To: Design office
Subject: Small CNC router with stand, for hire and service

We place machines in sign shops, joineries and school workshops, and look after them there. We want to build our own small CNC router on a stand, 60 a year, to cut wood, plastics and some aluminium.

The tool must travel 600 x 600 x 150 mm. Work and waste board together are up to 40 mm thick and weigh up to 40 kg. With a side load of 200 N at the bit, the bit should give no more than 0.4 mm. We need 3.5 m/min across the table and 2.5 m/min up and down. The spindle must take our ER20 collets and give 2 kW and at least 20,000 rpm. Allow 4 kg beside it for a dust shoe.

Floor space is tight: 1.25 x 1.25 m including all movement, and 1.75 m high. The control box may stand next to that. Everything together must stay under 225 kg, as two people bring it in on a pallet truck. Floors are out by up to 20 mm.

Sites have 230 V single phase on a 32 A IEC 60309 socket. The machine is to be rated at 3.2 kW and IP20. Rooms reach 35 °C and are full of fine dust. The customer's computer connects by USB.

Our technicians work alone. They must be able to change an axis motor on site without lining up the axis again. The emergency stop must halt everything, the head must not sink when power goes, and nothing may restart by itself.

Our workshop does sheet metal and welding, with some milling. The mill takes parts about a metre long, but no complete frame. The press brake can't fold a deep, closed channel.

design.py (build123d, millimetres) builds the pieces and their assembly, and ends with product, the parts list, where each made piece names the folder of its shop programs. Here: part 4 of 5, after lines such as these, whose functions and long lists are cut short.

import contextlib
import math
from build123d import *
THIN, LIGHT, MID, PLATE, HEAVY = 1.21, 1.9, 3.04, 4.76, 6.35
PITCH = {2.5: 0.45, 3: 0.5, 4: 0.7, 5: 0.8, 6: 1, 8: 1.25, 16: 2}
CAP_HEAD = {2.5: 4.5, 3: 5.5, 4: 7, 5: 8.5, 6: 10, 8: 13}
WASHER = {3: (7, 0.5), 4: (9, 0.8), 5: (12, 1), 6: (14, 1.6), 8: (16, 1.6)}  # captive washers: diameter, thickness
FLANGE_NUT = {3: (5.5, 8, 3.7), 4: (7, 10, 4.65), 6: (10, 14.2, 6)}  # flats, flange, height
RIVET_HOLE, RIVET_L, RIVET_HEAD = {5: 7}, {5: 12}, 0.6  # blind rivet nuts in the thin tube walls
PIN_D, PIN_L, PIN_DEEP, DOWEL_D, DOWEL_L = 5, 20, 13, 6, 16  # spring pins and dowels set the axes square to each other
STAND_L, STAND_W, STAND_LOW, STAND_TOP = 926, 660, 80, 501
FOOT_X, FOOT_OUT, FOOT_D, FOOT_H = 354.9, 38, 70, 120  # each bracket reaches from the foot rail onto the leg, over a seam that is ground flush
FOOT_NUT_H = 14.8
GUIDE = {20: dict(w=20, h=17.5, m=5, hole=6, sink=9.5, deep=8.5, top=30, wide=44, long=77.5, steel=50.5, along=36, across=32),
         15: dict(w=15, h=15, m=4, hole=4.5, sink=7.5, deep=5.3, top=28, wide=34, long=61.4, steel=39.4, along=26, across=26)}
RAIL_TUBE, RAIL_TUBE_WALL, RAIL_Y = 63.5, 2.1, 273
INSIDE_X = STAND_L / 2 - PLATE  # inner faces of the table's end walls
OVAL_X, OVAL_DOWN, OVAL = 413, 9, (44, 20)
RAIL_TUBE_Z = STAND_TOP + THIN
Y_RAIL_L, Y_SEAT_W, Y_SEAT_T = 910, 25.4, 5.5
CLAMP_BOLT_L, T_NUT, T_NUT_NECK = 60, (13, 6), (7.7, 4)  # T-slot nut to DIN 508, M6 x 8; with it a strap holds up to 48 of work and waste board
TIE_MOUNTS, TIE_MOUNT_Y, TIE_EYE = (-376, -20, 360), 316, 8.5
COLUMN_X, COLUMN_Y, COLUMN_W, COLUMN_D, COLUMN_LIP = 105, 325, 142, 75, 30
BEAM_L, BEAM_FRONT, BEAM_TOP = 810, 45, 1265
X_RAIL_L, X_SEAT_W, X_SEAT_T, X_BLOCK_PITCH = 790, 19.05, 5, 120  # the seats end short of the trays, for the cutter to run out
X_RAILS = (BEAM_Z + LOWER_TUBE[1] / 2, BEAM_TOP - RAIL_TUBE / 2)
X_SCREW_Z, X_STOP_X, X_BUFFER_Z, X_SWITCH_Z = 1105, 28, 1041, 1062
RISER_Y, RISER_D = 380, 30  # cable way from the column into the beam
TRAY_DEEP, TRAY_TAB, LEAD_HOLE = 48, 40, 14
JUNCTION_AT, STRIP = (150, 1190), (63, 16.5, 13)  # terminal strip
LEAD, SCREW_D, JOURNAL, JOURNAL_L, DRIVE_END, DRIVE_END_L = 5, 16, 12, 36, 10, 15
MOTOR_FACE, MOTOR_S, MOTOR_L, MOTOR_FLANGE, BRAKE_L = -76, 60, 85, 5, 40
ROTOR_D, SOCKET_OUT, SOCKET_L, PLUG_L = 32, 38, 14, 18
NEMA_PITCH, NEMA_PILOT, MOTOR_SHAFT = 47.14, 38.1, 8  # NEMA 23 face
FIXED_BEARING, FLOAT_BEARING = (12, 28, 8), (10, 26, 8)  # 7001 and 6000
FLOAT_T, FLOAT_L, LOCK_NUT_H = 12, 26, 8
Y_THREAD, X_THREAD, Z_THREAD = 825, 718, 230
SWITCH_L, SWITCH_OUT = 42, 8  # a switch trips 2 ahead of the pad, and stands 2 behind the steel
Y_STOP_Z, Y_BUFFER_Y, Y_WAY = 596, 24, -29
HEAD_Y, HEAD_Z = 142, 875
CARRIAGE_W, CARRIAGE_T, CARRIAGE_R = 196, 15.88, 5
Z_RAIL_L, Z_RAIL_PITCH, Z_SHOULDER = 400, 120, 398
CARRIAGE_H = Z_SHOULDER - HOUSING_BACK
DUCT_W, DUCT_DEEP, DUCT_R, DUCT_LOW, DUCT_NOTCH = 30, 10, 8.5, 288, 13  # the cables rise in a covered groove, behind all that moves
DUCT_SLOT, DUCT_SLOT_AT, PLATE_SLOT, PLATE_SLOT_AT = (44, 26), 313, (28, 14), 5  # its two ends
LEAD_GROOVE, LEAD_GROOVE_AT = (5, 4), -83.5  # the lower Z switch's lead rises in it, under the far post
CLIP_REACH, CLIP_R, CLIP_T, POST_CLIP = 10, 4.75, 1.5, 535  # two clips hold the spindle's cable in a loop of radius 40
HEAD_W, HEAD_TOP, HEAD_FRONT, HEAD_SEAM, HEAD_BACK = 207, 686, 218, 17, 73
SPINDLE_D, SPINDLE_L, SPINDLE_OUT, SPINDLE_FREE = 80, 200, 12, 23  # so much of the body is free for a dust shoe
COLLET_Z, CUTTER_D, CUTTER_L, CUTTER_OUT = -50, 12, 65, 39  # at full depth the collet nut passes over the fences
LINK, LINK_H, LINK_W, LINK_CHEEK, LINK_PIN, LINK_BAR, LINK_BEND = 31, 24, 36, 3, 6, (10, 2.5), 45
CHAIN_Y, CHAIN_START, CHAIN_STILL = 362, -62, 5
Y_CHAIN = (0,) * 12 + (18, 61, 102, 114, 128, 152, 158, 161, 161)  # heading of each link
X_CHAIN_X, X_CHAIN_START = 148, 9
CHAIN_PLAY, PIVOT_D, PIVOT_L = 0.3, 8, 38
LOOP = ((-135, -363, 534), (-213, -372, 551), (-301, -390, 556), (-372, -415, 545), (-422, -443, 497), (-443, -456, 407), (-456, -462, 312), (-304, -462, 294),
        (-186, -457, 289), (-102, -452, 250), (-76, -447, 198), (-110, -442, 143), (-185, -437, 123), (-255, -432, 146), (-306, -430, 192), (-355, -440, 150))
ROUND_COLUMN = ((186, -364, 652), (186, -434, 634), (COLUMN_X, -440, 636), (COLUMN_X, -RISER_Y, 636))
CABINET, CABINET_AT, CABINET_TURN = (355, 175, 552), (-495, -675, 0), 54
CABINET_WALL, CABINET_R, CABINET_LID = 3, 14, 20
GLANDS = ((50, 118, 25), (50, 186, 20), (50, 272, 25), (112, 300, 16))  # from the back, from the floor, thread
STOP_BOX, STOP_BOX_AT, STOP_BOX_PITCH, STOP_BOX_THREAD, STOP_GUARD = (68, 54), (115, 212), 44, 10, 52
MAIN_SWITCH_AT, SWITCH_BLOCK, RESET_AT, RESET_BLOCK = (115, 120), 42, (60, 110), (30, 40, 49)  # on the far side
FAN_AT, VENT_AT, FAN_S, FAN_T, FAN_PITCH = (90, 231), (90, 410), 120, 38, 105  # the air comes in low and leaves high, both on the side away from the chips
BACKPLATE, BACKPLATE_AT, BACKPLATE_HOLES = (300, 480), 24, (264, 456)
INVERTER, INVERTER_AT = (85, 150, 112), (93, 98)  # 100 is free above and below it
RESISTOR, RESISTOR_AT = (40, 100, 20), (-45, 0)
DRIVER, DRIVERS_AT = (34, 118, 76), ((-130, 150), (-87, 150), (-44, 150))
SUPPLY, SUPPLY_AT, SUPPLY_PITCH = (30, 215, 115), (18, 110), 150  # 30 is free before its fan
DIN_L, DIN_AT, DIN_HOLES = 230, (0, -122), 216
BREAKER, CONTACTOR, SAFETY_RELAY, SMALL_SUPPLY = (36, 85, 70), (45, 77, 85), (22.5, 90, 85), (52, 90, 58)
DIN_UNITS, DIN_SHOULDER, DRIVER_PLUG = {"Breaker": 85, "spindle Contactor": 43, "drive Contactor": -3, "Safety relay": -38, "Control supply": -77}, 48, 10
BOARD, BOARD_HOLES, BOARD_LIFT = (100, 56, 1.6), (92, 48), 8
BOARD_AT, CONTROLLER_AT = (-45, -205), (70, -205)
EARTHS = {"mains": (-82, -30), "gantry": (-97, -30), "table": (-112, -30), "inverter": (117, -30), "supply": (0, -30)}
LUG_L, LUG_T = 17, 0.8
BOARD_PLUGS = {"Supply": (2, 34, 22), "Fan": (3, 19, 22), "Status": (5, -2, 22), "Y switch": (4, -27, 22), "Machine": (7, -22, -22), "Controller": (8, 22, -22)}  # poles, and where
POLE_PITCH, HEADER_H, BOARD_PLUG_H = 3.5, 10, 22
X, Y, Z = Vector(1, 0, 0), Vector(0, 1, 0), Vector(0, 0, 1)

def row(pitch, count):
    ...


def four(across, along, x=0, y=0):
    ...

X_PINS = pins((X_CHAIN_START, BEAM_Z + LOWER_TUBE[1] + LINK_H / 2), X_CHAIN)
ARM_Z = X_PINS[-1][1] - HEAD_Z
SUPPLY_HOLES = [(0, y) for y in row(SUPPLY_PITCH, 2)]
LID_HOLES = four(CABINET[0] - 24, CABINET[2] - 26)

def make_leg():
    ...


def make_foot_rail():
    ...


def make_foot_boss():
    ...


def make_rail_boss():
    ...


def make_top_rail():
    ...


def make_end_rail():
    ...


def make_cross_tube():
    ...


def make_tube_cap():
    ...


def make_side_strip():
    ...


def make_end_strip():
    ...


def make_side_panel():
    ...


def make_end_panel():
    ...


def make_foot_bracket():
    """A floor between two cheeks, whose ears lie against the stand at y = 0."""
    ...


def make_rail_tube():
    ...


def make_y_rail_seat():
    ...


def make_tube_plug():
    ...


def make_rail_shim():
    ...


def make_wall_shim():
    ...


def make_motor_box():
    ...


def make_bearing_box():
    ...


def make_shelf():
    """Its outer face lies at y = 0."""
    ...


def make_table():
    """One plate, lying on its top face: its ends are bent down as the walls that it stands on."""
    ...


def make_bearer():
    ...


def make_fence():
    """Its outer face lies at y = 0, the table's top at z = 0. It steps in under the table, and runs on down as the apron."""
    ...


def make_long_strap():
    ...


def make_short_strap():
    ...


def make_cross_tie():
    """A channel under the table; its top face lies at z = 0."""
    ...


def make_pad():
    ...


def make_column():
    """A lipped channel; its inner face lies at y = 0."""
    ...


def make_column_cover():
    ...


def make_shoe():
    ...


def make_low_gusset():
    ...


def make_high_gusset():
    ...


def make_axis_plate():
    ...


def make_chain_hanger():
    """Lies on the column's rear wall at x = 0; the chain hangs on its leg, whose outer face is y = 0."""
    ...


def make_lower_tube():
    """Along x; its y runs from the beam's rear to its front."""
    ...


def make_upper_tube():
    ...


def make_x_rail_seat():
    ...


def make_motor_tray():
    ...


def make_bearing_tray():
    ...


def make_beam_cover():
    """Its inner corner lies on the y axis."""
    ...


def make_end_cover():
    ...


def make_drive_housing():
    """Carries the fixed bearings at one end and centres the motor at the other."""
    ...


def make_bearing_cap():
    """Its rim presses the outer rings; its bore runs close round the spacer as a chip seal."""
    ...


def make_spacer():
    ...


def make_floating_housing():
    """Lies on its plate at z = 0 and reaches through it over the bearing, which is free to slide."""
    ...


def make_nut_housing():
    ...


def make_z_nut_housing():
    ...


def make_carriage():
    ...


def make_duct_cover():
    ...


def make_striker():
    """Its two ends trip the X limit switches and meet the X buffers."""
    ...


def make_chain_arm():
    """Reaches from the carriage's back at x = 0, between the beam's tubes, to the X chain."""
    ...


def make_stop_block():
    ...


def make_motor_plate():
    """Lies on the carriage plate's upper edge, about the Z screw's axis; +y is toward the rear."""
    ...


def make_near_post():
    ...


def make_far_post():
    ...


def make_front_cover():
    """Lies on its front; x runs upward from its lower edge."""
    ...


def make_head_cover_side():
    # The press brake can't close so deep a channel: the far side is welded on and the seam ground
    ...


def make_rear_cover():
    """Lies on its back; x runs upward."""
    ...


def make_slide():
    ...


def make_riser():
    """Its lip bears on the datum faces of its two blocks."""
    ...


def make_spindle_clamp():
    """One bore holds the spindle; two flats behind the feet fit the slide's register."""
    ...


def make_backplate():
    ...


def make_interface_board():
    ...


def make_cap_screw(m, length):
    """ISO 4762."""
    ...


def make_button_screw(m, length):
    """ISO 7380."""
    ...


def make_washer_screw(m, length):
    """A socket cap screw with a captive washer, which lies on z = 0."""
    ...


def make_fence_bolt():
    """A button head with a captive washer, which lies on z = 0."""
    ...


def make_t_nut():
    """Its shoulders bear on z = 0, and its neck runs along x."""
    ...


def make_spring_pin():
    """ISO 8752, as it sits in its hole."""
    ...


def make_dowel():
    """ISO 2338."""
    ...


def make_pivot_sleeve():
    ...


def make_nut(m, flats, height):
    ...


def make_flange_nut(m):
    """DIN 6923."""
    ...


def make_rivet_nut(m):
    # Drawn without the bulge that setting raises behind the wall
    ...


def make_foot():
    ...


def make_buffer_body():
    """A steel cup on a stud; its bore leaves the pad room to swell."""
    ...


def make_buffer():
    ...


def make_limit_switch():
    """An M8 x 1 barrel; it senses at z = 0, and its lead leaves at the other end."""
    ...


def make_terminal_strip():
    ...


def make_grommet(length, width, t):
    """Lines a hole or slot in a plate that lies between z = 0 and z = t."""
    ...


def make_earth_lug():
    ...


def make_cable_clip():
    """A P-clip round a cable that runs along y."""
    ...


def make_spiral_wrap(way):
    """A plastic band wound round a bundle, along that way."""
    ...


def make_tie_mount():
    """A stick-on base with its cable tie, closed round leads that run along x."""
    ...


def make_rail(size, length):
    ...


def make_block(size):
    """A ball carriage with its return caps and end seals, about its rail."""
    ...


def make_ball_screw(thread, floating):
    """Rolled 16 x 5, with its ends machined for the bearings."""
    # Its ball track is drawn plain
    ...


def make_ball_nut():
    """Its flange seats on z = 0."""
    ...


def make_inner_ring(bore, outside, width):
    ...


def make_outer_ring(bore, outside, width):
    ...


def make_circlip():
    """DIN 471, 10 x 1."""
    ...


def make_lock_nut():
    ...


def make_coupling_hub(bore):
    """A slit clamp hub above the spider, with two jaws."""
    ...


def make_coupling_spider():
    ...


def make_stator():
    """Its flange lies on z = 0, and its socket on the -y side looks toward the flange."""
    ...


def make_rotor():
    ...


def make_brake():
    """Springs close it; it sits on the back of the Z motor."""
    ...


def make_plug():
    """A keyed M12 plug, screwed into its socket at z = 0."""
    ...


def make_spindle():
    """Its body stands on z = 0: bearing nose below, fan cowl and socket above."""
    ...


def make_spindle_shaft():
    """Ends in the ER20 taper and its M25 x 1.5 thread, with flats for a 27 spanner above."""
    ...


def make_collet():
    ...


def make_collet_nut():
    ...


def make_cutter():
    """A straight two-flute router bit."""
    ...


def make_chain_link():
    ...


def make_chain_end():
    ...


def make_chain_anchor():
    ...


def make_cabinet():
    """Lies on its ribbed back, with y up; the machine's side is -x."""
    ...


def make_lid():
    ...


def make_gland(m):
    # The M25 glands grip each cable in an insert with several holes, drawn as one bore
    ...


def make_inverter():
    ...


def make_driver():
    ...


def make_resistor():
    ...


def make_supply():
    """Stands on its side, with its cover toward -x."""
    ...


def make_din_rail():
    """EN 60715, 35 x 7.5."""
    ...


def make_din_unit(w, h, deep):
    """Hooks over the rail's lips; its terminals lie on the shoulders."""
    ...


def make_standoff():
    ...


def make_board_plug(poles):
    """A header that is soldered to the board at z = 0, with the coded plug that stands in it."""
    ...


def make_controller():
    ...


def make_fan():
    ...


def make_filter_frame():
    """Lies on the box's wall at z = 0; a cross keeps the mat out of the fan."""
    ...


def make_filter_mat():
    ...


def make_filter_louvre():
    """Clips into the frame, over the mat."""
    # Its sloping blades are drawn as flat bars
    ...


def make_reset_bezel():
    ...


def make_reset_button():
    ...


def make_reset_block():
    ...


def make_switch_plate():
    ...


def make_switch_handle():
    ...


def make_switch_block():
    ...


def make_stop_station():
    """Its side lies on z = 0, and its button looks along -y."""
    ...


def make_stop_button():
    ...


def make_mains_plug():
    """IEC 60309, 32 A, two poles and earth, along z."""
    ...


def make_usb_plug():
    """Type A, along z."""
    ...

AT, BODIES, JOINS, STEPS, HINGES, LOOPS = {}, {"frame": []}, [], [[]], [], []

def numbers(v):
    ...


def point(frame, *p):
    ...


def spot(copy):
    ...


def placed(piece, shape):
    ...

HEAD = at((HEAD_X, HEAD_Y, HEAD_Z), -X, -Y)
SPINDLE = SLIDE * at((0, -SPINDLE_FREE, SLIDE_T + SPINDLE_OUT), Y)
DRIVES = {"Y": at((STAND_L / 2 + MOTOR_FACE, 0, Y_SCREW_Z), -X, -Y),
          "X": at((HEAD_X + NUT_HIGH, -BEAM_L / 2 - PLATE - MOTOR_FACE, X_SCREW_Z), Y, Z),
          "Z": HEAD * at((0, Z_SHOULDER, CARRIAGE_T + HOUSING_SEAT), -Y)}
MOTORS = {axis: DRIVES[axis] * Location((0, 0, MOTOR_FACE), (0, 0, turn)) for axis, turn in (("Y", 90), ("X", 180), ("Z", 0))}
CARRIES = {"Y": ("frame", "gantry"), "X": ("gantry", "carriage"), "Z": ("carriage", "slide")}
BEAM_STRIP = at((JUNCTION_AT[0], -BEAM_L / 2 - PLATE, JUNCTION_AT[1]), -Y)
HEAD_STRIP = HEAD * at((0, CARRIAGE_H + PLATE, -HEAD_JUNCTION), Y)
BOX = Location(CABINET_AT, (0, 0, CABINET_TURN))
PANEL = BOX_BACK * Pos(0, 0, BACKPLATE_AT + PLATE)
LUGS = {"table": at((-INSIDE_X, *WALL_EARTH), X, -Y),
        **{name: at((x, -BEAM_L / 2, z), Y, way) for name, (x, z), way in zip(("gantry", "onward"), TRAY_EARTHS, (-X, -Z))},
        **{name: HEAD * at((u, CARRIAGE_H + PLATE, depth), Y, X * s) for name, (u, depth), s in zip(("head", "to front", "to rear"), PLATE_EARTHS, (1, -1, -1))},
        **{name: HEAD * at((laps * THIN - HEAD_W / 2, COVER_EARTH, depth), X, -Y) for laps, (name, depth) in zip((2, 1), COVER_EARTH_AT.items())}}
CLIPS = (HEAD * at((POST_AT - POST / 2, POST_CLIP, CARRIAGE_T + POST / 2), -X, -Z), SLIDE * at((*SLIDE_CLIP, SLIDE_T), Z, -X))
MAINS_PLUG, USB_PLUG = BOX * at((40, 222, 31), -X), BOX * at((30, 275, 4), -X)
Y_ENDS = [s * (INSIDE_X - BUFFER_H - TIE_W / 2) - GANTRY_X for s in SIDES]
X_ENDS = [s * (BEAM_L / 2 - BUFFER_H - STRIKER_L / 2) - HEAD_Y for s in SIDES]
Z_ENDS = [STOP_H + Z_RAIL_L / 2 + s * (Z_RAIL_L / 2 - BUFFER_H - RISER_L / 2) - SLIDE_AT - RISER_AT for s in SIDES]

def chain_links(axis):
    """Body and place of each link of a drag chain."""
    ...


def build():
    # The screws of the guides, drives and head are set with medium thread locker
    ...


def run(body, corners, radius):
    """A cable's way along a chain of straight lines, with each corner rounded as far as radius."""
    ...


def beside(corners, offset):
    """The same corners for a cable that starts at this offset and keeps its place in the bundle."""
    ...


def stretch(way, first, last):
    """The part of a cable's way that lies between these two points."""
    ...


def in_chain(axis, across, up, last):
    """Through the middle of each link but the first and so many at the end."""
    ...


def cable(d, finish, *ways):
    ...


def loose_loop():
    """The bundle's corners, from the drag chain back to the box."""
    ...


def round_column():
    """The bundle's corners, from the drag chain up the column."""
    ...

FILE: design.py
def wiring():
    grey, black, green, red, blue = "#b9bcc0 plastic", "black rubber", "#9bc43c plastic", "red plastic", "blue plastic"
    panel, head, box = (lambda *corners, frame=frame: [point(frame, *c) for c in corners] for frame in (PANEL, HEAD, BOX))
    side, level = CABINET[0] / 2, BACKPLATE_AT + PLATE
    glands = [(-side, w - CABINET[2] / 2, v - level) for v, w, _ in GLANDS]
    board = lambda name, pole=0: (BOARD_AT[0] + BOARD_PLUGS[name][1] + pole * POLE_PITCH, BOARD_AT[1] + BOARD_PLUGS[name][2], BOARD_LIFT + BOARD[2] + BOARD_PLUG_H)
    controller = lambda x, y=1: (CONTROLLER_AT[0] + x, CONTROLLER_AT[1] + y * (BOARD[1] / 2 - 5), BOARD_LIFT + BOARD[2] + 10)
    driver = lambda k, y: (DRIVERS_AT[k][0], DRIVERS_AT[k][1] + y, DRIVER[2] + DRIVER_PLUG)
    din = lambda unit, x, y: (DIN_UNITS[unit] + x, DIN_AT[1] + 31 * y, DIN_SHOULDER)
    relay = lambda x, y: din("Safety relay", x, y)
    supply = lambda z: [(SUPPLY_AT[0] + 4, SUPPLY_AT[1] - SUPPLY[1] / 2 - y, z) for y in (30, 0)]
    inverter = lambda x, z: [(INVERTER_AT[0] + x, INVERTER_AT[1] - INVERTER[1] / 2 - y, z) for y in (50, 0)]
    far_wall = lambda place, deep: lambda y, z: [(side - CABINET_WALL - deep - x, place[1] - CABINET[2] / 2 + y, place[0] - level + z) for x in (0, 30)]
    switch, reset, fan = far_wall(MAIN_SWITCH_AT, SWITCH_BLOCK), far_wall(RESET_AT, RESET_BLOCK[2]), far_wall(FAN_AT, FAN_T)
    rise = lambda p, z: [p, (*p[:2], z)]
    bridge = lambda a, b, z: rise(a, z) + rise(b, z)[::-1]
    to_reset = lambda y, end, z: reset(y, 0) + [(x, reset(y, 0)[1][1], z) for x in (reset(y, 0)[1][0], end[0])] + rise(end, z)[::-1]
    wire = lambda d, finish, corners: cable(d, finish, run("frame", panel(*corners), 4 * d))
    plug = lambda axis, back=0: point(MOTORS[axis], 0, -SOCKET_OUT, SOCKET_L + PLUG_L - MOTOR_L + back)

    # Inside the control box
    lug = {name: (x, y - LUG_L + 4, 4.6) for name, (x, y) in EARTHS.items()}
    into_lug = lambda name: [point(LUGS[name], LUG_L + reach, 0, 2.3) for reach in (24, 0)]
    stop = (-side, STOP_BOX_AT[1] - CABINET[2] / 2, STOP_BOX_AT[0] - level)
    poles = ((black, -1), (blue, 1))  # line and neutral, 4 mm2 each
    cables = [*[wire(4, colour, switch(16, 6 + 4 * s) + rise(din("Breaker", 9 * s, 1), 92 + 4 * s)[::-1]) for colour, s in poles],
              wire(4, green, switch(-14, 16) + [(0, -150, 102)] + rise(lug["mains"], 102)[::-1]),
              *[wire(4, colour, bridge(din("Breaker", 9 * s, -1.2), din("spindle Contactor", 8 - 4 * s, -1.2), 74 + 4 * s)) for colour, s in poles],
              *[wire(4, colour, bridge(din("spindle Contactor", 8 - 4 * s, -1), din("drive Contactor", 8 + 4 * s, -1), 72 - 4 * s)) for colour, s in poles],
              *[wire(4, colour, bridge(din("Breaker", 9 * s, -1), din("Control supply", 19 - 3 * s, -1.2), 86 + 3 * s)) for colour, s in poles],
              *[wire(4, colour, rise(din("drive Contactor", 8 + 4 * s, 1), 70 + 4 * s) + supply(70 + 4 * s)) for colour, s in poles],
              wire(4, green, rise(lug["supply"], 82) + supply(82)),
              *[wire(4, colour, rise(din("spindle Contactor", 8 - 4 * s, 1), 70) + inverter(24 - 4 * s, 70)) for colour, s in poles],
              wire(4, green, rise(lug["inverter"], 52) + inverter(24, 52)[1:]),
              *[wire(3, black, rise((RESISTOR_AT[0] + x, RESISTOR_AT[1] - 40, RESISTOR[2]), z) + inverter(x, z)) for x, z in ((-8, 50), (8, 44))],
              *[wire(4, red, supply(z)[::-1] + [(DRIVERS_AT[k][0], -30, z)] + rise(driver(k, -40), z)[::-1]) for k, z in enumerate((110, 105, 100))],
              wire(3, red, bridge(din("Control supply", -10, -1), board("Supply"), 66)),
              wire(3, red, bridge(din("Control supply", 0, -1), relay(-7, -1), 62)),
              wire(5, red, rise(relay(-6, 1), stop[2]) + [(stop[0] + 60, *stop[1:]), stop]),
              wire(2, red, to_reset(-10, relay(7, -1), 60)),
              wire(2, black, to_reset(-2, din("spindle Contactor", 20, -1), 56)),
              wire(2, black, bridge(din("spindle Contactor", -19, -1.2), din("drive Contactor", -10, -1.2), 56)),
              wire(2, black, bridge(din("drive Contactor", -19, -1.2), relay(-2, -1.2), 56)),
              *[wire(4, red, bridge(relay(x, 1), din(unit, -4, 1), z)) for unit, x, z in (("drive Contactor", 7, 64), ("spindle Contactor", 1, 80))],
              wire(3, blue, rise((relay(0, 1)[0], DIN_AT[1] + 39, DIN_SHOULDER), 60) + inverter(-32, 60)),
              wire(3, blue, bridge(relay(0, -1), board("Status", -1), 72)),
              wire(3, blue, rise(board("Status", 1), 108) + inverter(-12, 108)),
              *[wire(2, colour, rise(board("Fan", k), 116 + k) + fan(-54, 55 + k)[::-1]) for k, colour in ((-1, red), (1, black))],
              wire(4, blue, bridge(board("Controller"), controller(-20, -1), 48)),
              *[wire(4, blue, bridge(controller(-30 + 15 * k), driver(k, 28), 128)) for k in range(3)],
              wire(4, blue, rise(controller(25), 108) + inverter(8, 108))]

    # Mains and USB
    mains, usb = glands[1], glands[3]
    socket = (CONTROLLER_AT[0] + BOARD[0] / 2, CONTROLLER_AT[1], BOARD_LIFT + BOARD[2] + 6)
    cables += [cable(11, black, run("frame", panel(*switch(0, 12), (-120, mains[1], 98), (-120, *mains[1:]))
                                    + box((250, *GLANDS[1][:2]), (270, 70, 246), (272, 100, 328), (246, 140, 388), (205, 205, 412), (130, 222, 300), (130, 222, 31)) + [MAINS_PLUG.position], 70)),
               cable(5, "#1f4fa8 plastic", run("frame", panel(socket, (145, *socket[1:]), (145, socket[1], 134), (-110, usb[1], 134), (-110, *usb[1:]))
                                               + box((262, *GLANDS[3][:2]), (250, 140, 356), (205, 200, 394), (110, 275, 280), (110, 275, 4)) + [USB_PLUG.position], 60))]

    # Over the loose loop, through the Y chain and up the column
    # All that runs in a chain or a moving loop is high-flex cable, rated for a bend radius of 5 diameters
    # The cable ties on the combs of the chains' end brackets are left off
    x_links, end = chain_links("X"), chain_links("Y")[-2][1]

    def to_gantry(across, up, flat, in_box, in_beam):
        # Between the chain and the column's rear wall the cables lie two deep; flat is this one's place there, out from the wall and up
        first = beside(loose_loop(), Y * across + Z * up)
        lead = panel(*in_box) + [first[-1] + Plane(PANEL).z_dir * (in_box[-1][2] - glands[0][2])]
        second = beside(round_column(), point(end, 0, across, up) - end.position)
        top = Vector(second[-1].X, second[-1].Y, Vector(*in_beam[0]).Z)
        crossing = ["gantry", numbers(Vector(COLUMN_X + COLUMN_W / 2 + flat[0], LINK_CHEEK - CHAIN_Y - LINK_W / 2, ROUND_COLUMN[0][2] + flat[1])), numbers(-Y)]
        return run("frame", lead + first[::-1], 80) + in_chain("Y", across, up, 1) + [crossing] + run("gantry", second[2:-1] + [top] + in_beam, 30)[1:]

    def to_head(lane, in_head):
        """Through the X chain and the carriage plate, and up its groove, side by side with the others."""
        x, z, entry, depth = X_CHAIN_X + lane, HEAD_Z + ARM_Z, DUCT_SLOT_AT - 7, CARRIAGE_T - DUCT_DEEP / 2 + 0.5
        way = [point(x_links[-2][1], LINK / 2, -lane, 0), (x, X_PINS[-2][0] + 2, z), (x, X_PINS[-1][0] + 8, z - 10), (x, HEAD_Y - 24 - lane, z - 10), (100, HEAD_Y - 24 - lane, z - 10)]
        rise_up = head((lane, entry, -32), (lane, entry, depth), (lane, CARRIAGE_H - 17, depth), (lane, CARRIAGE_H, PLATE_SLOT_AT))
        return in_chain("X", -lane, 0, 2) + run("carriage", way + rise_up + head((lane, in_head[0][1], PLATE_SLOT_AT), *in_head), 20)

    to_chain = lambda lane: [(X_CHAIN_X + lane, -200, 1075), point(x_links[0][1], -90, -lane, 0), point(x_links[0][1], LINK / 2, -lane, 0)]
    beam_strip = lambda x, y, far=25: [point(BEAM_STRIP, x, y * (STRIP[1] / 2 + reach), STRIP[2] / 2) for reach in (far, 0)]
    head_strip = lambda x, far: [point(HEAD_STRIP, x, 0, STRIP[2] + reach) for reach in (far, 0)]
    in_head = lambda *points: [tuple(Plane(HEAD).to_local_coords(p)) for p in points]
    signal, bond, motor, power = -8.2, -3.7, 1.5, 8  # their lanes in chain and groove
    g, tray, top = 3.8, -BEAM_L / 2 - PLATE, SPINDLE_L + SOCKET_L + PLUG_L
    fixed, moving = in_head(*[point(clip, CLIP_REACH, 0, CLIP_R) for clip in CLIPS])
    bow, turn = HEAD_TOP - 30, CARRIAGE_H + 28
    to_spindle = run("carriage", head(fixed, (fixed[0], bow, fixed[2]), (moving[0], bow, moving[2]), (moving[0], bow - 60, moving[2])), 40)[1:-1]
    to_spindle += run("slide", head((moving[0], moving[1] + 20, moving[2]), (moving[0], moving[1] - 40, moving[2])) + [point(SPINDLE, 0, 0, top + 30), point(SPINDLE, 0, 0, top)], 24)
    cables += [cable(6.5, grey, to_gantry(g, g, (4, -6), rise(driver(2, -16), 116), [(108, tray - 8, X_SCREW_Z + 4), plug("X", 14), plug("X")])),
               cable(4, green, to_gantry(0, 0, (9.5, -5.5), rise(lug["gantry"], 75), into_lug("gantry"))),
               cable(5, grey, to_gantry(g, -g, (3, 0), rise(board("Machine"), 60), [(110, tray - 30, X_SCREW_Z - 4), (138, tray - 30, 1135), *beam_strip(-12, -1)])),
               cable(6.5, grey, to_gantry(-g, g, (9, 0), rise(driver(1, -16), 116), to_chain(motor)), to_head(motor, in_head(plug("Z", 20), plug("Z")))),
               cable(6.5, grey, to_gantry(-g, -g, (4, 6), inverter(-24, 94)[::-1], to_chain(power)), to_head(power, [(fixed[0] - 28, turn, PLATE_SLOT_AT), (fixed[0], turn, fixed[2]), fixed]), to_spindle),
               cable(5, grey, run("gantry", [*beam_strip(12, -1, 40)[::-1], (150, tray - 45, X_SCREW_Z - 4), (99, tray - 45, X_SCREW_Z - 6), (99, -360, X_SCREW_Z - 6), *to_chain(signal)], 20),
                     to_head(signal, in_head(*head_strip(20, 20)))),
               cable(4, green, run("gantry", into_lug("onward")[::-1] + to_chain(bond), 20), to_head(bond, [(-14, turn, -12), *in_head(*[point(LUGS["head"], LUG_L - 4, 0, z) for z in (23, 4.6)])]))]

    # Each head cover has an earth lead with slack to lay it aside
    for name, slack in (("front", [(-90, 560, -10), (-62, 570, 0), (-62, 560, 60), (-84, 490, 100)]), ("rear", [(-84, 580, -58), (-70, 580, -40), (-70, 500, -35)])):
        cables.append(cable(3.5, green, run("carriage", into_lug(f"to {name}")[::-1] + head(*slack) + into_lug(name), 14)))

    # Brake and limit switches
    tail = lambda k, far: [point(AT["Limit switch"][k], 0, 0, -SWITCH_L - reach) for reach in (0, far)]
    brake = point(MOTORS["Z"], 0, 2 - MOTOR_S / 2, -MOTOR_L - BRAKE_L / 2)
    upper, groove = BEAM_FRONT + RAIL_TUBE / 2, CARRIAGE_T - LEAD_GROOVE[1] / 2
    cables += [cable(3, black, run("carriage", [brake, brake + X * 30, *head_strip(4, 60)], 12)),
               cable(3, black, run("carriage", tail(5, 45) + head((-55, 504, -15)) + head_strip(-12, 20), 12)),
               cable(3, black, run("carriage", tail(4, 14) + head((LEAD_GROOVE_AT, -23, groove), (LEAD_GROOVE_AT, 515, groove)) + head_strip(-20, 30), 12)),
               cable(3, black, run("gantry", tail(2, 16) + [(122, tray - 45, X_SWITCH_Z), (122, tray - 45, 1130), *beam_strip(-28, -1)], 12)),
               cable(3, black, run("gantry", tail(3, 16) + [(upper, 45 - tray, X_RAILS[1]), (upper, tray - 18, X_RAILS[1]), *beam_strip(-20, 1, 35)], 12))]

    # The Y drive's cables follow the loop, behind its wrap, then the stand
    eye, oval, slot = STAND_TOP + TIE_EYE, RAIL_TUBE_Z + RAIL_TUBE / 2 - OVAL_DOWN, INSIDE_X - 8
    to_stand = [*panel((-125, *glands[2][1:])), *box((232, *GLANDS[2][:2])), (-350, -452, 247), (-289, -452, 172), (-250, -446, 138),
                *[(x, y + 18, z - 6) for x, y, z in LOOP[12:6:-1]], (-470, -446, 306), (-461, -452, 407), (-452, -436, 540), (-436, -375, 540)]

    def to_frame(offset, terminal, rest):
        way = beside(to_stand, offset)
        return run("frame", panel(*terminal) + [way[0] + Plane(PANEL).z_dir * (terminal[-1][2] - glands[2][2])] + way + rest, 80)

    switch_lead = lambda s: [(s * 420, -200, oval), (s * slot, -24, oval), (s * slot, -24, Y_STOP_Z + 4), (s * (slot + 56), -24, Y_STOP_Z + 4), *tail((s + 1) // 2, 14)[::-1]]
    ties = lambda up: [(-432, -TIE_MOUNT_Y, eye + up), (TIE_MOUNTS[-1] + 8, -TIE_MOUNT_Y, eye + up)]
    cables += [cable(6.5, grey, to_frame(Vector(), rise(driver(0, -16), 116), [*ties(-1.5), (410, -326, oval), (410, -215, oval), (413, Y_WAY, 539), plug("Y", 14), plug("Y")])),
               cable(3, grey, to_frame(Z * 5, rise(board("Y switch", 1), 66), [*ties(3.6), (420, -326, oval + 3), *switch_lead(1)])),
               cable(3, grey, to_frame(Z * -5, rise(board("Y switch", -1), 72), [(-420, -330, oval), *switch_lead(-1)])),
               cable(4, grey, to_frame(Plane(PANEL).z_dir * -5.3, rise(lug["table"], 62), [(-414, -330, oval), (-414, -225, oval), *into_lug("table")]))]
    return cables


# ---------------------------------------------------------------- bill of materials

DARK, YELLOW = "#2c333b paint", "#e3a008 paint"
STEEL, SHEET, ALLOY = "mild steel S235", "steel DC01", "aluminium 6061-T6"


def made(material, finish, *pieces):
    return {piece: {"folder": piece.lower().replace(" ", "_"), "material": material, "finish": finish} for piece in pieces}


def bought(name, material, finish, grams, *threads):
    return {"bought": name, "material": material, "finish": finish, "grams": grams, **({"threads": list(threads)} if threads else {})}


def thread(male, d, start, end, pitch=None, xy=(0, 0)):
    return {"male": male, "d": d, "pitch": pitch or PITCH[d], "from": [*xy, start], "to": [*xy, end]}


def tapped(d, points, start, end):
    return [thread(False, d, start, end, xy=p) for p in points]


def screw_entry(piece):
    kind, size = piece.rsplit(" M", 1)
    if kind != "Washer screw":
        return {"bought": f"{'ISO4762' if kind == 'Screw' else 'ISO7380'} M{size}", "finish": "zinc steel"}
    m, length = map(int, size.split("x"))
    grams = round(0.0062 * (m * m * length + 0.85 * CAP_HEAD[m] ** 2 * m + (WASHER[m][0] ** 2 - m * m) * WASHER[m][1]), 1)
    return bought(f"socket cap screw M{size} with captive washer, 8.8, zinc plated", "steel", "zinc steel", grams, thread(True, m, 0, WASHER[m][1] - length))

def bill():
    motor = "stepper motor, 60 mm frame, 85 long, 3 N m, 4.2 A"
    braked = motor + ", with spring brake 24 V 4 W, 2 N m"
    spindle, chain = "air-cooled spindle motor 2.2 kW, 220 V, 24000 rpm, 80 x 200, ER20", "drag chain 19 x 24, pitch 31, with end brackets"
    coupling, fixed, stop = "jaw coupling 25 x 30, clamp hubs 10 and 8, 5 N m", "angular contact ball bearing 7001-2RS, 12 x 28 x 8, matched for preload", "side-mounted stop box with latching 40 mm mushroom, 2 NC, 24 V 3 A"
    buffer, filter_unit = "stop bolt 15 x 12, steel with a bonded polyurethane pad, stud M4 x 10", "cabinet filter for a 120 fan, G3 mat under a clip-in louvre, IP54"
    reset = "flush push button for a 22 mm hole, blue, spring return, IP65, with collar nut and 1 NO block, 24 V 3 A"
    handle = "rotary switch handle 48 x 48 for a 22 mm hole, two detents"
    socket = thread(False, 12, SOCKET_L - MOTOR_L, SOCKET_L - MOTOR_L - 8, 1, (0, -SOCKET_OUT))
    pieces = {
        **made(STEEL, DARK, "Leg", "Foot rail", "End rail", "Cross tube", "Top rail", "Tube cap", "Side strip", "End strip", "Rail tube", "Y rail seat", "Tube plug", "Rail boss", "Foot boss", "Foot bracket",
               "Table", "Bearer", "Fence", "Cross tie", "Lower tube", "Upper tube", "X rail seat", "Motor tray", "Bearing tray", "Chain arm", "Motor plate"),
        **made(STEEL, YELLOW, "Pad", "Column", "Low gusset", "High gusset", "Chain hanger", "Long strap", "Short strap"),
        **made(SHEET, DARK, "Shelf", "Motor box", "Bearing box", "Axis plate", "Front head cover", "Head cover side", "Duct cover"),
        **made(SHEET, YELLOW, "Side panel", "End panel", "Column cover", "Beam cover", "End cover", "Rear head cover"),
        **made(ALLOY, "aluminium", "Shoe", "Drive housing", "Bearing cap", "Floating housing", "Nut housing", "Z nut housing", "Slide", "Riser", "Spindle clamp", "Striker"),
        **made(ALLOY, "#2c333b anodised aluminium", "Carriage", "Stop block", "Near post", "Far post"),
        **made("steel C45", "blackened steel", "Spacer"),
        **made(SHEET, "blackened steel", "Wall shim", "Rail shim"),
        **made("aluminium 5052-H32", "aluminium", "Backplate"),
        **made("FR4", "green plastic", "Interface board"),
        **{piece: screw_entry(piece) for piece in AT if "crew M" in piece},
        "Clamp bolt": bought(f"socket cap screw M6x{CLAMP_BOLT_L}, threaded to the head, 8.8, zinc plated", "steel", "zinc steel", 14, thread(True, 6, 0, -CLAMP_BOLT_L)),
        "T-nut": bought("T-slot nut M6 for slot 8, DIN 508", "steel", "blackened steel", 8, thread(False, 6, T_NUT_NECK[1], -T_NUT[1])),
        "Fence bolt": bought("button head screw M6x8 with captive washer, zinc plated", "steel", "zinc steel", 4.5, thread(True, 6, 0, WASHER[6][1] - 8)),
        "Fence nut": {"bought": "ISO4035 M6", "finish": "zinc steel"},
        "Spring pin": bought(f"slotted spring pin ISO 8752 {PIN_D} x {PIN_L}, heavy duty", "spring steel", "blackened steel", 1.9),
        "Dowel": {"bought": f"ISO2338 {DOWEL_D}x{DOWEL_L}"},
        "Cable clip": bought("P-clip for cable 6.5, band 10, hole 4.3", "PA6", "black plastic", 0.8),
        "Pivot sleeve": bought(f"steel spacer tube {PIVOT_D} x 6.2 x {PIVOT_L}", "steel", "zinc steel", 6),
        **{f"{kind} grommet": bought(f"push-in rubber edge grommet, hole {hole}, wall {wall}", "rubber", "black rubber", grams)
           for kind, hole, wall, grams in (("Small", LEAD_HOLE, 5, 0.8), ("Large", RISER_D, 5, 1.9),
                                           ("Slot", "{} x {}".format(*PLATE_SLOT), 5, 1.4), ("Duct", "{} x {}".format(*DUCT_SLOT), 6, 2.7))},
        "Earth lug": bought("earth lug: toothed ring terminal M4, 2.5 to 4 mm2", "copper", "tin", 1.2),
        **{piece: {**bought("spiral cable wrap 17", "HDPE", "#d0d3d6 plastic", grams), "flexible": True} for piece, grams in (("Loop wrap", 30), ("Column wrap", 3))},
        **{f"Flange nut M{m}": bought(f"serrated flange nut M{m}, class 8, zinc plated, DIN 6923", "steel", "zinc steel", grams, thread(False, m, 0, size[2]))
           for (m, size), grams in zip(FLANGE_NUT.items(), (0.7, 1.4, 3.8))},
        **{f"Rivet nut M{m}": bought(f"blind rivet nut M{m} x {length}, flat head, steel", "steel", "zinc steel", 1.6, thread(False, m, RIVET_HEAD - length + m, RIVET_HEAD - length))
           for m, length in RIVET_L.items()},
        "Foot": bought("levelling foot M16 x 80, base 70, rubber pad, 800 kg", "steel", "chrome", 420, thread(True, 16, 38, FOOT_H)),
        "Foot nut": {"bought": "ISO4032 M16", "finish": "zinc steel"},
        "Foot lock nut": {"bought": "ISO4035 M16", "finish": "zinc steel"},
        "Switch nut": {"bought": "ISO4035 M8x1", "finish": "zinc steel"},
        "Tie mount": bought("self-adhesive tie base 19 x 19 with cable tie", "PA6", "white plastic", 1.5),
        "Buffer body": bought(buffer, "steel", "zinc steel", 10, thread(True, 4, 0, -10)),
        "Buffer": bought(buffer, "rubber", "black rubber", 0.6),
        "Limit switch": bought("inductive proximity sensor M8 x 1 x 42, non-flush, 24 V, PNP, normally closed, 6 mm on all metals", "brass", "nickel", 18, thread(True, 8, 0, -SWITCH_L, 1)),
        "Terminal strip": bought("screw junction strip for 8 signal cores, 24 V", "PA6", "white plastic", 22),
        "Y rail": bought(f"profile rail 20, {Y_RAIL_L} long", "bearing steel", "ground steel", 2010),
        "X rail": bought(f"profile rail 15, {X_RAIL_L} long", "bearing steel", "ground steel", 1145),
        "Z rail": bought(f"profile rail 15, {Z_RAIL_L} long", "bearing steel", "ground steel", 580),
        **{f"Block {size}": bought(f"linear guide ball carriage {size}, standard, sealed", "bearing steel", "ground steel", grams, *tapped(g["m"], four(g["along"], g["across"]), g["top"], g["top"] - g["m"] - 1))
           for (size, g), grams in zip(GUIDE.items(), (300, 180))},
        "Fixed bearing inner ring": bought(fixed, "bearing steel", "ground steel", 7),
        "Fixed bearing outer ring": bought(fixed, "bearing steel", "ground steel", 16),
        "Floating bearing inner ring": {"bought": "BEARING 6000"},
        "Floating bearing outer ring": {"bought": "BEARING 6000"},
        "Circlip": bought("shaft retaining clip 10 x 1, DIN 471", "spring steel", "blackened steel", 0.4),
        "Lock nut": bought("bearing lock nut M12 x 1 with set screw", "steel", "blackened steel", 12, thread(False, JOURNAL, 0, LOCK_NUT_H, 1)),
        "Coupling screw hub": bought(coupling, "aluminium", "aluminium", 14),
        "Coupling spider": bought(coupling, "TPU", "red plastic", 3),
        "Coupling motor hub": bought(coupling, "aluminium", "aluminium", 15),
        "Motor stator": bought(motor, "steel", "black paint", 1000, socket),
        "Motor rotor": bought(motor, "steel", "ground steel", 350),
        "Brake motor stator": bought(braked, "steel", "black paint", 1000, socket),
        "Brake motor rotor": bought(braked, "steel", "ground steel", 350),
        "Brake": bought(braked, "steel", "zinc steel", 400),
        "Motor plug": bought("keyed power plug M12, 4 poles and earth, 630 V, 12 A", "brass", "nickel", 20, thread(True, 12, 0, -7, 1)),
        "Spindle": bought(spindle, "stainless steel", "stainless steel", 3700, thread(False, 12, SPINDLE_L + SOCKET_L, SPINDLE_L + SOCKET_L - 8, 1)),
        "Spindle shaft": bought(spindle, "steel", "ground steel", 1100, thread(True, 25, COLLET_Z + 7, COLLET_Z + 21, 1.5)),
        "Collet": bought("spring clamp collet ER20, 12 mm, DIN 6499", "spring steel", "ground steel", 25),
        "Collet nut": bought("collet nut ER20 A, M25 x 1.5", "steel", "blackened steel", 60, thread(False, 25, COLLET_Z + 7, COLLET_Z + 19, 1.5)),
        "Cutter": bought("carbide-tipped router bit 12 x 22 x 65, shank 12, two flutes", "steel", "ground steel", 50),
        **{f"Chain {part}": bought(chain, "PA6", "black plastic", 11) for part in ("anchor", "link", "end")},
        "Control box": bought("ABS enclosure 355 x 552 x 175", "ABS", "#c3c8c0 plastic", 1820, *tapped(5, four(*BACKPLATE_HOLES), BACKPLATE_AT, BACKPLATE_AT - 12),
                              *tapped(4, LID_HOLES, CABINET[1] - CABINET_LID, CABINET[1] - CABINET_LID - 12)),
        "Control box lid": bought("lid for ABS enclosure 355 x 552, with its gasket", "ABS", "#d5dad6 plastic", 850),
        "Drive supply": bought("side-mounting power supply 48 V 350 W, 7.3 A, case 215 x 115 x 30 with two M4 in its edge", "aluminium", "aluminium", 760, *tapped(4, SUPPLY_HOLES, 0, 4)),
        "Inverter": bought("frequency inverter 230 V, 2.2 kW, 23 A in, 10 A out, 400 Hz, with mains filter and brake chopper", "ABS", "#30343a plastic", 1200),
        "Braking resistor": bought("aluminium-clad braking resistor 100 ohm, for 1 kJ a stop", "aluminium", "aluminium", 170),
        "Driver": bought("stepper driver 20 to 80 V, 7 A peak", "aluminium", "black paint", 280),
        "Mounting rail": bought(f"top-hat rail 35 x 7.5, {DIN_L} long, EN 60715", "steel", "zinc steel", 80),
        "Breaker": bought("circuit breaker C32 with residual current trip 30 mA type F, 2 poles, 230 V, rail clip", "PA6", "white plastic", 220),
        "Contactor": bought("contactor 40 A AC-1, 3 poles and a mirror contact, coil 24 V DC 5 W with suppressor, rail clip", "PA6", "grey plastic", 450),
        "Safety relay": bought("safety relay 24 V, two channels, monitored reset, 3 contacts at once and 2 delayed by 3 s, rail clip", "PA6", "#e8c410 plastic", 200),
        "Control supply": bought("power supply 230 V to 24 V, 60 W, rail clip", "PC", "grey plastic", 190),
        "Controller": bought("USB motion controller board, 4 axes, 24 V, 0 to 10 V output", "FR4", "green plastic", 60),
        "Standoff": bought("hexagon standoff M3 x 8, male and female", "brass", "brass", 1.5, thread(True, 3, 0, -6), thread(False, 3, BOARD_LIFT, BOARD_LIFT - 6)),
        "Fan": bought("fan 120 x 120 x 38, 24 V 9 W, 240 m3/h", "PBT", "black plastic", 290, *tapped(4, four(FAN_PITCH, FAN_PITCH), 0, FAN_T)),
        "Filter frame": bought(filter_unit, "ABS", "#c3c8c0 plastic", 80),
        "Filter mat": bought(filter_unit, "felt", "white felt", 3),
        "Filter louvre": bought(filter_unit, "ABS", "#c3c8c0 plastic", 12),
        **{f"{name} connector": bought(f"pluggable terminal block 3.5, {poles} poles, header and coded plug, 8 A", "PA6", "green plastic", poles) for name, (poles, _, _) in BOARD_PLUGS.items()},
        "Reset bezel": bought(reset, "PA6", "black plastic", 10, thread(True, 22, 0, -14, 1.5)),
        "Reset button": bought(reset, "PA6", "blue plastic", 3),
        "Reset contact": bought(reset, "PA6", "black plastic", 25, thread(False, 22, 0, 14, 1.5)),
        "Main switch plate": bought(handle, "PA6", "#e8c410 plastic", 20, thread(True, 22, 0, -14, 1.5)),
        "Main switch handle": bought(handle, "PA6", "red plastic", 15),
        "Main switch": bought("load-break switch block, 2 poles, 230 V 32 A, with earth terminal", "PA6", "black plastic", 90, thread(False, 22, 0, 14, 1.5)),
        "Stop station": bought(stop, "ABS", "#e8c410 plastic", 125, *tapped(4, [(x, 0) for x in row(STOP_BOX_PITCH, 2)], 0, STOP_BOX_THREAD)),
        "Stop button": bought(stop, "PA6", "#c0281e plastic", 14),
        "Mains plug": bought("mains plug IEC 60309, 230 V 32 A, earthed", "PA6", "#1f4fa8 plastic", 220),
        "USB plug": bought("USB plug type A", "PVC", "#1f4fa8 plastic", 8),
    }
    for axis, length in (("Y", Y_THREAD), ("X", X_THREAD), ("Z", Z_THREAD)):
        name = f"ball screw and nut 16 x 5, thread {length} long, class 7"
        pieces[f"{axis} ball screw"] = bought(name, "bearing steel", "bright steel", round(1.5 * length + 40), thread(True, JOURNAL, -JOURNAL_L, -22, 1))
        pieces[f"{axis} ball nut"] = bought(name, "bearing steel", "grey steel", 220)
    for m in sorted({m for _, _, m in GLANDS}):
        split = "split " * (m == GLANDS[3][2])  # it closes round the USB lead, behind its moulded plug
        pieces[f"Gland M{m}"] = bought(f"{split}cable gland M{m} x 1.5, nylon, IP68", "PA6", "#70757a plastic", 0.7 * m, thread(True, m, 0, -10, 1.5))
        pieces[f"Gland nut M{m}"] = bought(f"{split}gland lock nut M{m} x 1.5, nylon", "PA6", "#70757a plastic", 3, thread(False, m, 0, 5, 1.5))
    return pieces


if __name__ == "__main__":
    build()
    assembly = Compound(children=[
        *placed("Leg", make_leg()),  # Leg
        *placed("Foot rail", make_foot_rail()),  # Foot rail
        *placed("Foot boss", make_foot_boss()),  # Foot boss
        *placed("End rail", make_end_rail()),  # End rail
        *placed("Cross tube", make_cross_tube()),  # Cross tube
        *placed("Top rail", make_top_rail()),  # Top rail
        *placed("Tube cap", make_tube_cap()),  # Tube cap
        *placed("Side strip", make_side_strip()),  # Side strip
        *placed("End strip", make_end_strip()),  # End strip
        *placed("Rail shim", make_rail_shim()),  # Rail shim
        *placed("Rail tube", make_rail_tube()),  # Rail tube
        *placed("Rail boss", make_rail_boss()),  # Rail boss
        *placed("Y rail seat", make_y_rail_seat()),  # Y rail seat
        *placed("Tube plug", make_tube_plug()),  # Tube plug
        *placed("Foot bracket", make_foot_bracket()),  # Foot bracket
        *placed("Washer screw M8x25", make_washer_screw(8, 25)),  # Washer screw M8x25
        *placed("Foot", make_foot()),  # Foot
        *placed("Foot nut", make_nut(16, 24, FOOT_NUT_H)),  # Foot nut
        *placed("Foot lock nut", make_nut(16, 24, 8)),  # Foot lock nut
        *placed("Y rail", make_rail(20, Y_RAIL_L)),  # Y rail
        *placed("Screw M5x14", make_cap_screw(5, 14)),  # Screw M5x14
        *placed("Block 20", make_block(20)),  # Block 20
        *placed("Pad", make_pad()),  # Pad
        *placed("Cross tie", make_cross_tie()),  # Cross tie
        *placed("Spring pin", make_spring_pin()),  # Spring pin
        *placed("Screw M5x16", make_cap_screw(5, 16)),  # Screw M5x16
        *placed("Shoe", make_shoe()),  # Shoe
        *placed("Screw M8x25", make_cap_screw(8, 25)),  # Screw M8x25
        *placed("Y ball screw", make_ball_screw(Y_THREAD, True)),  # Y ball screw
        *placed("Y ball nut", make_ball_nut()),  # Y ball nut
        *placed("Nut housing", make_nut_housing()),  # Nut housing
        *placed("Screw M5x20", make_cap_screw(5, 20)),  # Screw M5x20
        *placed("Spacer", make_spacer()),  # Spacer
        *placed("Drive housing", make_drive_housing()),  # Drive housing
        *placed("Fixed bearing inner ring", make_inner_ring(*FIXED_BEARING)),  # Fixed bearing inner ring
        *placed("Fixed bearing outer ring", make_outer_ring(*FIXED_BEARING)),  # Fixed bearing outer ring
        *placed("Bearing cap", make_bearing_cap()),  # Bearing cap
        *placed("Screw M4x14", make_cap_screw(4, 14)),  # Screw M4x14
        *placed("Lock nut", make_lock_nut()),  # Lock nut
        *placed("Coupling screw hub", make_coupling_hub(DRIVE_END)),  # Coupling screw hub
        *placed("Coupling spider", make_coupling_spider()),  # Coupling spider
        *placed("Coupling motor hub", make_coupling_hub(MOTOR_SHAFT)),  # Coupling motor hub
        *placed("Floating bearing inner ring", make_inner_ring(*FLOAT_BEARING)),  # Floating bearing inner ring
        *placed("Floating bearing outer ring", make_outer_ring(*FLOAT_BEARING)),  # Floating bearing outer ring
        *placed("Circlip", make_circlip()),  # Circlip
        *placed("Column", make_column()),  # Column
        *placed("Washer screw M6x20", make_washer_screw(6, 20)),  # Washer screw M6x20
        *placed("Low gusset", make_low_gusset()),  # Low gusset
        *placed("Washer screw M6x16", make_washer_screw(6, 16)),  # Washer screw M6x16
        *placed("Flange nut M6", make_flange_nut(6)),  # Flange nut M6
        *placed("Table", make_table()),  # Table
        *placed("Bearer", make_bearer()),  # Bearer
        *placed("Fence", make_fence()),  # Fence
        *placed("Fence bolt", make_fence_bolt()),  # Fence bolt
        *placed("Fence nut", make_nut(6, 10, 3)),  # Fence nut
        *placed("Large grommet", make_grommet(RISER_D, RISER_D, PLATE)),  # Large grommet
        *placed("Earth lug", make_earth_lug()),  # Earth lug
        *placed("Washer screw M4x6", make_washer_screw(4, 6)),  # Washer screw M4x6
        *placed("Short strap", make_short_strap()),  # Short strap
        *placed("Clamp bolt", make_cap_screw(6, CLAMP_BOLT_L)),  # Clamp bolt
        *placed("T-nut", make_t_nut()),  # T-nut
        *placed("Screw M6x30", make_cap_screw(6, 30)),  # Screw M6x30
        *placed("Long strap", make_long_strap()),  # Long strap
        *placed("Wall shim", make_wall_shim()),  # Wall shim
        *placed("Washer screw M8x16", make_washer_screw(8, 16)),  # Washer screw M8x16
        *placed("Buffer body", make_buffer_body()),  # Buffer body
        *placed("Buffer", make_buffer()),  # Buffer
        *placed("Limit switch", make_limit_switch()),  # Limit switch
        *placed("Switch nut", make_nut(8, 13, 4)),  # Switch nut
        *placed("Motor stator", make_stator()),  # Motor stator
        *placed("Motor rotor", make_rotor()),  # Motor rotor
        *placed("Motor plug", make_plug()),  # Motor plug
        *placed("Floating housing", make_floating_housing()),  # Floating housing
        *placed("Washer screw M5x20", make_washer_screw(5, 20)),  # Washer screw M5x20
        *placed("Rivet nut M5", make_rivet_nut(5)),  # Rivet nut M5
        *placed("Shelf", make_shelf()),  # Shelf
        *placed("Washer screw M5x16", make_washer_screw(5, 16)),  # Washer screw M5x16
        *placed("Tie mount", make_tie_mount()),  # Tie mount
        *placed("Chain hanger", make_chain_hanger()),  # Chain hanger
        *placed("Button screw M6x16", make_button_screw(6, 16)),  # Button screw M6x16
        *placed("Chain anchor", make_chain_anchor()),  # Chain anchor
        *placed("Chain link", make_chain_link()),  # Chain link
        *placed("Chain end", make_chain_end()),  # Chain end
        *placed("Pivot sleeve", make_pivot_sleeve()),  # Pivot sleeve
        *placed("Washer screw M3x10", make_washer_screw(3, 10)),  # Washer screw M3x10
        *placed("Flange nut M3", make_flange_nut(3)),  # Flange nut M3
        *placed("Washer screw M6x50", make_washer_screw(6, 50)),  # Washer screw M6x50
        *placed("Lower tube", make_lower_tube()),  # Lower tube
        *placed("Motor tray", make_motor_tray()),  # Motor tray
        *placed("Upper tube", make_upper_tube()),  # Upper tube
        *placed("Bearing tray", make_bearing_tray()),  # Bearing tray
        *placed("X rail seat", make_x_rail_seat()),  # X rail seat
        *placed("Screw M8x20", make_cap_screw(8, 20)),  # Screw M8x20
        *placed("High gusset", make_high_gusset()),  # High gusset
        *placed("Axis plate", make_axis_plate()),  # Axis plate
        *placed("Button screw M4x6", make_button_screw(4, 6)),  # Button screw M4x6
        *placed("X rail", make_rail(15, X_RAIL_L)),  # X rail
        *placed("Block 15", make_block(15)),  # Block 15
        *placed("X ball screw", make_ball_screw(X_THREAD, True)),  # X ball screw
        *placed("X ball nut", make_ball_nut()),  # X ball nut
        *placed("Terminal strip", make_terminal_strip()),  # Terminal strip
        *placed("Screw M2.5x16", make_cap_screw(2.5, 16)),  # Screw M2.5x16
        *placed("Small grommet", make_grommet(LEAD_HOLE, LEAD_HOLE, PLATE)),  # Small grommet
        *placed("Carriage", make_carriage()),  # Carriage
        *placed("Dowel", make_dowel()),  # Dowel
        *placed("Duct grommet", make_grommet(*DUCT_SLOT, CARRIAGE_T - DUCT_DEEP)),  # Duct grommet
        *placed("Duct cover", make_duct_cover()),  # Duct cover
        *placed("Striker", make_striker()),  # Striker
        *placed("Chain arm", make_chain_arm()),  # Chain arm
        *placed("Screw M5x35", make_cap_screw(5, 35)),  # Screw M5x35
        *placed("Screw M4x16", make_cap_screw(4, 16)),  # Screw M4x16
        *placed("Washer screw M3x8", make_washer_screw(3, 8)),  # Washer screw M3x8
        *placed("Z rail", make_rail(15, Z_RAIL_L)),  # Z rail
        *placed("Stop block", make_stop_block()),  # Stop block
        *placed("Z ball screw", make_ball_screw(Z_THREAD, False)),  # Z ball screw
        *placed("Z ball nut", make_ball_nut()),  # Z ball nut
        *placed("Z nut housing", make_z_nut_housing()),  # Z nut housing
        *placed("Motor plate", make_motor_plate()),  # Motor plate
        *placed("Slot grommet", make_grommet(*PLATE_SLOT, PLATE)),  # Slot grommet
        *placed("Brake motor stator", make_stator()),  # Brake motor stator
        *placed("Brake motor rotor", make_rotor()),  # Brake motor rotor
        *placed("Brake", make_brake()),  # Brake
        *placed("Near post", make_near_post()),  # Near post
        *placed("Cable clip", make_cable_clip()),  # Cable clip
        *placed("Far post", make_far_post()),  # Far post
        *placed("Screw M5x25", make_cap_screw(5, 25)),  # Screw M5x25
        *placed("Riser", make_riser()),  # Riser
        *placed("Slide", make_slide()),  # Slide
        *placed("Spindle clamp", make_spindle_clamp()),  # Spindle clamp
        *placed("Screw M4x45", make_cap_screw(4, 45)),  # Screw M4x45
        *placed("Spindle", make_spindle()),  # Spindle
        *placed("Spindle shaft", make_spindle_shaft()),  # Spindle shaft
        *placed("Collet", make_collet()),  # Collet
        *placed("Collet nut", make_collet_nut()),  # Collet nut
        *placed("Cutter", make_cutter()),  # Cutter
        *placed("Rear head cover", make_rear_cover()),  # Rear head cover
        *placed("Flange nut M4", make_flange_nut(4)),  # Flange nut M4
        *placed("Front head cover", make_front_cover()),  # Front head cover
        *placed("Head cover side", make_head_cover_side()),  # Head cover side
        *placed("Washer screw M5x12", make_washer_screw(5, 12)),  # Washer screw M5x12
        *placed("Beam cover", make_beam_cover()),  # Beam cover
        *placed("Button screw M5x16", make_button_screw(5, 16)),  # Button screw M5x16
        *placed("End cover", make_end_cover()),  # End cover
        *placed("Washer screw M5x8", make_washer_screw(5, 8)),  # Washer screw M5x8
        *placed("Column cover", make_column_cover()),  # Column cover
        *placed("Bearing box", make_bearing_box()),  # Bearing box
        *placed("Button screw M5x8", make_button_screw(5, 8)),  # Button screw M5x8
        *placed("Motor box", make_motor_box()),  # Motor box
        *placed("Side panel", make_side_panel()),  # Side panel
        *placed("End panel", make_end_panel()),  # End panel
        *placed("Control box", make_cabinet()),  # Control box
        *placed("Filter frame", make_filter_frame()),  # Filter frame
        *placed("Filter mat", make_filter_mat()),  # Filter mat
        *placed("Filter louvre", make_filter_louvre()),  # Filter louvre
        *placed("Screw M4x20", make_cap_screw(4, 20)),  # Screw M4x20
        *placed("Backplate", make_backplate()),  # Backplate
        *placed("Drive supply", make_supply()),  # Drive supply
        *placed("Button screw M4x8", make_button_screw(4, 8)),  # Button screw M4x8
        *placed("Inverter", make_inverter()),  # Inverter
        *placed("Braking resistor", make_resistor()),  # Braking resistor
        *placed("Driver", make_driver()),  # Driver
        *placed("Mounting rail", make_din_rail()),  # Mounting rail
        *placed("Breaker", make_din_unit(*BREAKER)),  # Breaker
        *placed("Contactor", make_din_unit(*CONTACTOR)),  # Contactor
        *placed("Safety relay", make_din_unit(*SAFETY_RELAY)),  # Safety relay
        *placed("Control supply", make_din_unit(*SMALL_SUPPLY)),  # Control supply
        *placed("Standoff", make_standoff()),  # Standoff
        *placed("Interface board", make_interface_board()),  # Interface board
        *placed("Supply connector", make_board_plug(BOARD_PLUGS["Supply"][0])),  # Supply connector
        *placed("Fan connector", make_board_plug(BOARD_PLUGS["Fan"][0])),  # Fan connector
        *placed("Status connector", make_board_plug(BOARD_PLUGS["Status"][0])),  # Status connector
        *placed("Y switch connector", make_board_plug(BOARD_PLUGS["Y switch"][0])),  # Y switch connector
        *placed("Machine connector", make_board_plug(BOARD_PLUGS["Machine"][0])),  # Machine connector
        *placed("Controller connector", make_board_plug(BOARD_PLUGS["Controller"][0])),  # Controller connector
        *placed("Controller", make_controller()),  # Controller
        *placed("Button screw M3x6", make_button_screw(3, 6)),  # Button screw M3x6
        *placed("Gland M25", make_gland(25)),  # Gland M25
        *placed("Gland nut M25", make_nut(25, 31, 5)),  # Gland nut M25
        *placed("Gland M20", make_gland(20)),  # Gland M20
        *placed("Gland nut M20", make_nut(20, 26, 5)),  # Gland nut M20
        *placed("Gland M16", make_gland(16)),  # Gland M16
        *placed("Gland nut M16", make_nut(16, 22, 5)),  # Gland nut M16
        *placed("Fan", make_fan()),  # Fan
        *placed("Reset bezel", make_reset_bezel()),  # Reset bezel
        *placed("Reset button", make_reset_button()),  # Reset button
        *placed("Reset contact", make_reset_block()),  # Reset contact
        *placed("Button screw M4x12", make_button_screw(4, 12)),  # Button screw M4x12
        *placed("Main switch plate", make_switch_plate()),  # Main switch plate
        *placed("Main switch handle", make_switch_handle()),  # Main switch handle
        *placed("Main switch", make_switch_block()),  # Main switch
        *placed("Stop station", make_stop_station()),  # Stop station
        *placed("Stop button", make_stop_button()),  # Stop button
        *placed("Control box lid", make_lid()),  # Control box lid
        *placed("Mains plug", make_mains_plug()),  # Mains plug
        *placed("USB plug", make_usb_plug()),  # USB plug
        *placed("Loop wrap", make_spiral_wrap(stretch(run("frame", loose_loop(), 80), LOOP[0], LOOP[12]))),  # Loop wrap
        *placed("Column wrap", make_spiral_wrap(stretch(run("gantry", round_column(), 30), ROUND_COLUMN[1], ROUND_COLUMN[2]))),  # Column wrap
    ])

    slides = {"Y": (X, Y_ENDS, "Block 20-1"), "X": (Y, X_ENDS, "Block 15-1"), "Z": (Z, Z_ENDS, "Block 15-5")}
    motors = {"Y": ["Motor stator-1", "Motor rotor-1"], "X": ["Motor stator-2", "Motor rotor-2"], "Z": ["Brake motor stator-1", "Brake motor rotor-1"]}
    thrust = round(0.9 * 2 * math.pi * 1000 / LEAD)  # newtons for each N m at the screw
    button, reset, handle = spot("Stop button-1"), spot("Reset button-1"), spot("Main switch handle-1")
    held = lambda axis, hinges: {f"{axis} chain {k}": 0 for k in hinges}
    forward = held("Y", (6, 12, 16, 17, 19, 20, 21))
    bent_to = lambda angle, hinges: {f"Y chain {k}": angle + Y_CHAIN[k - 2] - Y_CHAIN[k - 1] for k in hinges}
    laid_down = lambda links: bent_to(0, (*range(6, links + 1), 19, 20, 21))
    hanging = {**laid_down(15), **bent_to(LINK_BEND - 1, [17])}
    cut = [({"X": -60, **forward}, 0.5), ({"Z": -125, **forward}, 0.7), ({"Y": -310, **forward}, 1.1), ({"X": -280, **forward}, 0.8), ({"Y": 0, **forward}, 1.1),
           ({"Y": 120, **laid_down(14)}, 0.5), ({"Y": 190, **laid_down(15)}, 0.25), ({"Y": round(Y_ENDS[1] - 2), **hanging}, 0.25), ({"X": -20, "Z": 0, **hanging}, 1)]
    product = {
        "name": "Mini CNC router 60 x 60 with stand",
        "yearly": 60,
        "pieces": bill(),
        "bodies": BODIES,
        "joins": JOINS,
        "joints": [
            *[{"name": axis, "type": "slide", "on": CARRIES[axis][0], "moves": CARRIES[axis][1], "at": numbers(spot(block).position), "axis": numbers(way), "range": numbers(ends)}
              for axis, (way, ends, block) in slides.items()],
            *[{"name": f"{axis} screw", "type": "hinge", "on": CARRIES[axis][0], "moves": f"{axis} screw", "at": numbers(DRIVES[axis].position), "axis": numbers(way)} for axis, (way, _, _) in slides.items()],
            {"name": "spindle", "type": "hinge", "on": "slide", "moves": "spindle", "at": numbers(SPINDLE.position), "axis": [0, 0, -1]},
            {"name": "stop", "type": "slide", "on": "frame", "moves": "stop button", "at": numbers(button.position), "axis": numbers(-Plane(button).z_dir), "range": [0, 5], "holds_by": ["Stop button-1", "Stop station-1"]},
            {"name": "reset", "type": "slide", "on": "frame", "moves": "reset button", "at": numbers(reset.position), "axis": numbers(-Plane(reset).z_dir), "range": [0, 4], "holds_by": "hand"},
            {"name": "main switch", "type": "hinge", "on": "frame", "moves": "main switch", "at": numbers(handle.position), "axis": numbers(Plane(handle).z_dir), "range": [0, 90],
             "holds_by": ["Main switch handle-1", "Main switch plate-1"]},
            *HINGES],
        "loops": LOOPS,
        "couples": [{"follows": f"{axis} screw", "drive": axis, "ratio": -360 / LEAD, "between": [f"{axis} ball screw-1", f"{axis} ball nut-1"], "unit": True} for axis in slides],
        "stops": [{"joint": axis, "at": round(end, 4), "between": [meets, f"Buffer-{k}"]}
                  for axis, meets, buffers in (("Y", "Cross tie-1", (1, 2)), ("X", "Striker-1", (3, 4)), ("Z", "Riser-1", (5, 7))) for end, k in zip(slides[axis][1], buffers)],
        # A stepper gives 0.8 N m at 800 rpm, and half of its holding torque when slow
        "drives": [*[{"joint": axis, "by": motors[axis], "rated": round(0.8 * thrust), "peak": round(1.5 * thrust), "speed": 50 if axis == "Z" else 67, "brake": axis == "Z"} for axis in slides],
                   {"joint": "spindle", "by": ["Spindle-1", "Spindle shaft-1"], "rated": 0.88, "peak": 1.3, "speed": 24000 * 6}],
        "tools": [{"on": "Cutter-1", "at": numbers(point(SPINDLE, 0, 0, COLLET_Z - CUTTER_OUT)), "payload_kg": 5}],
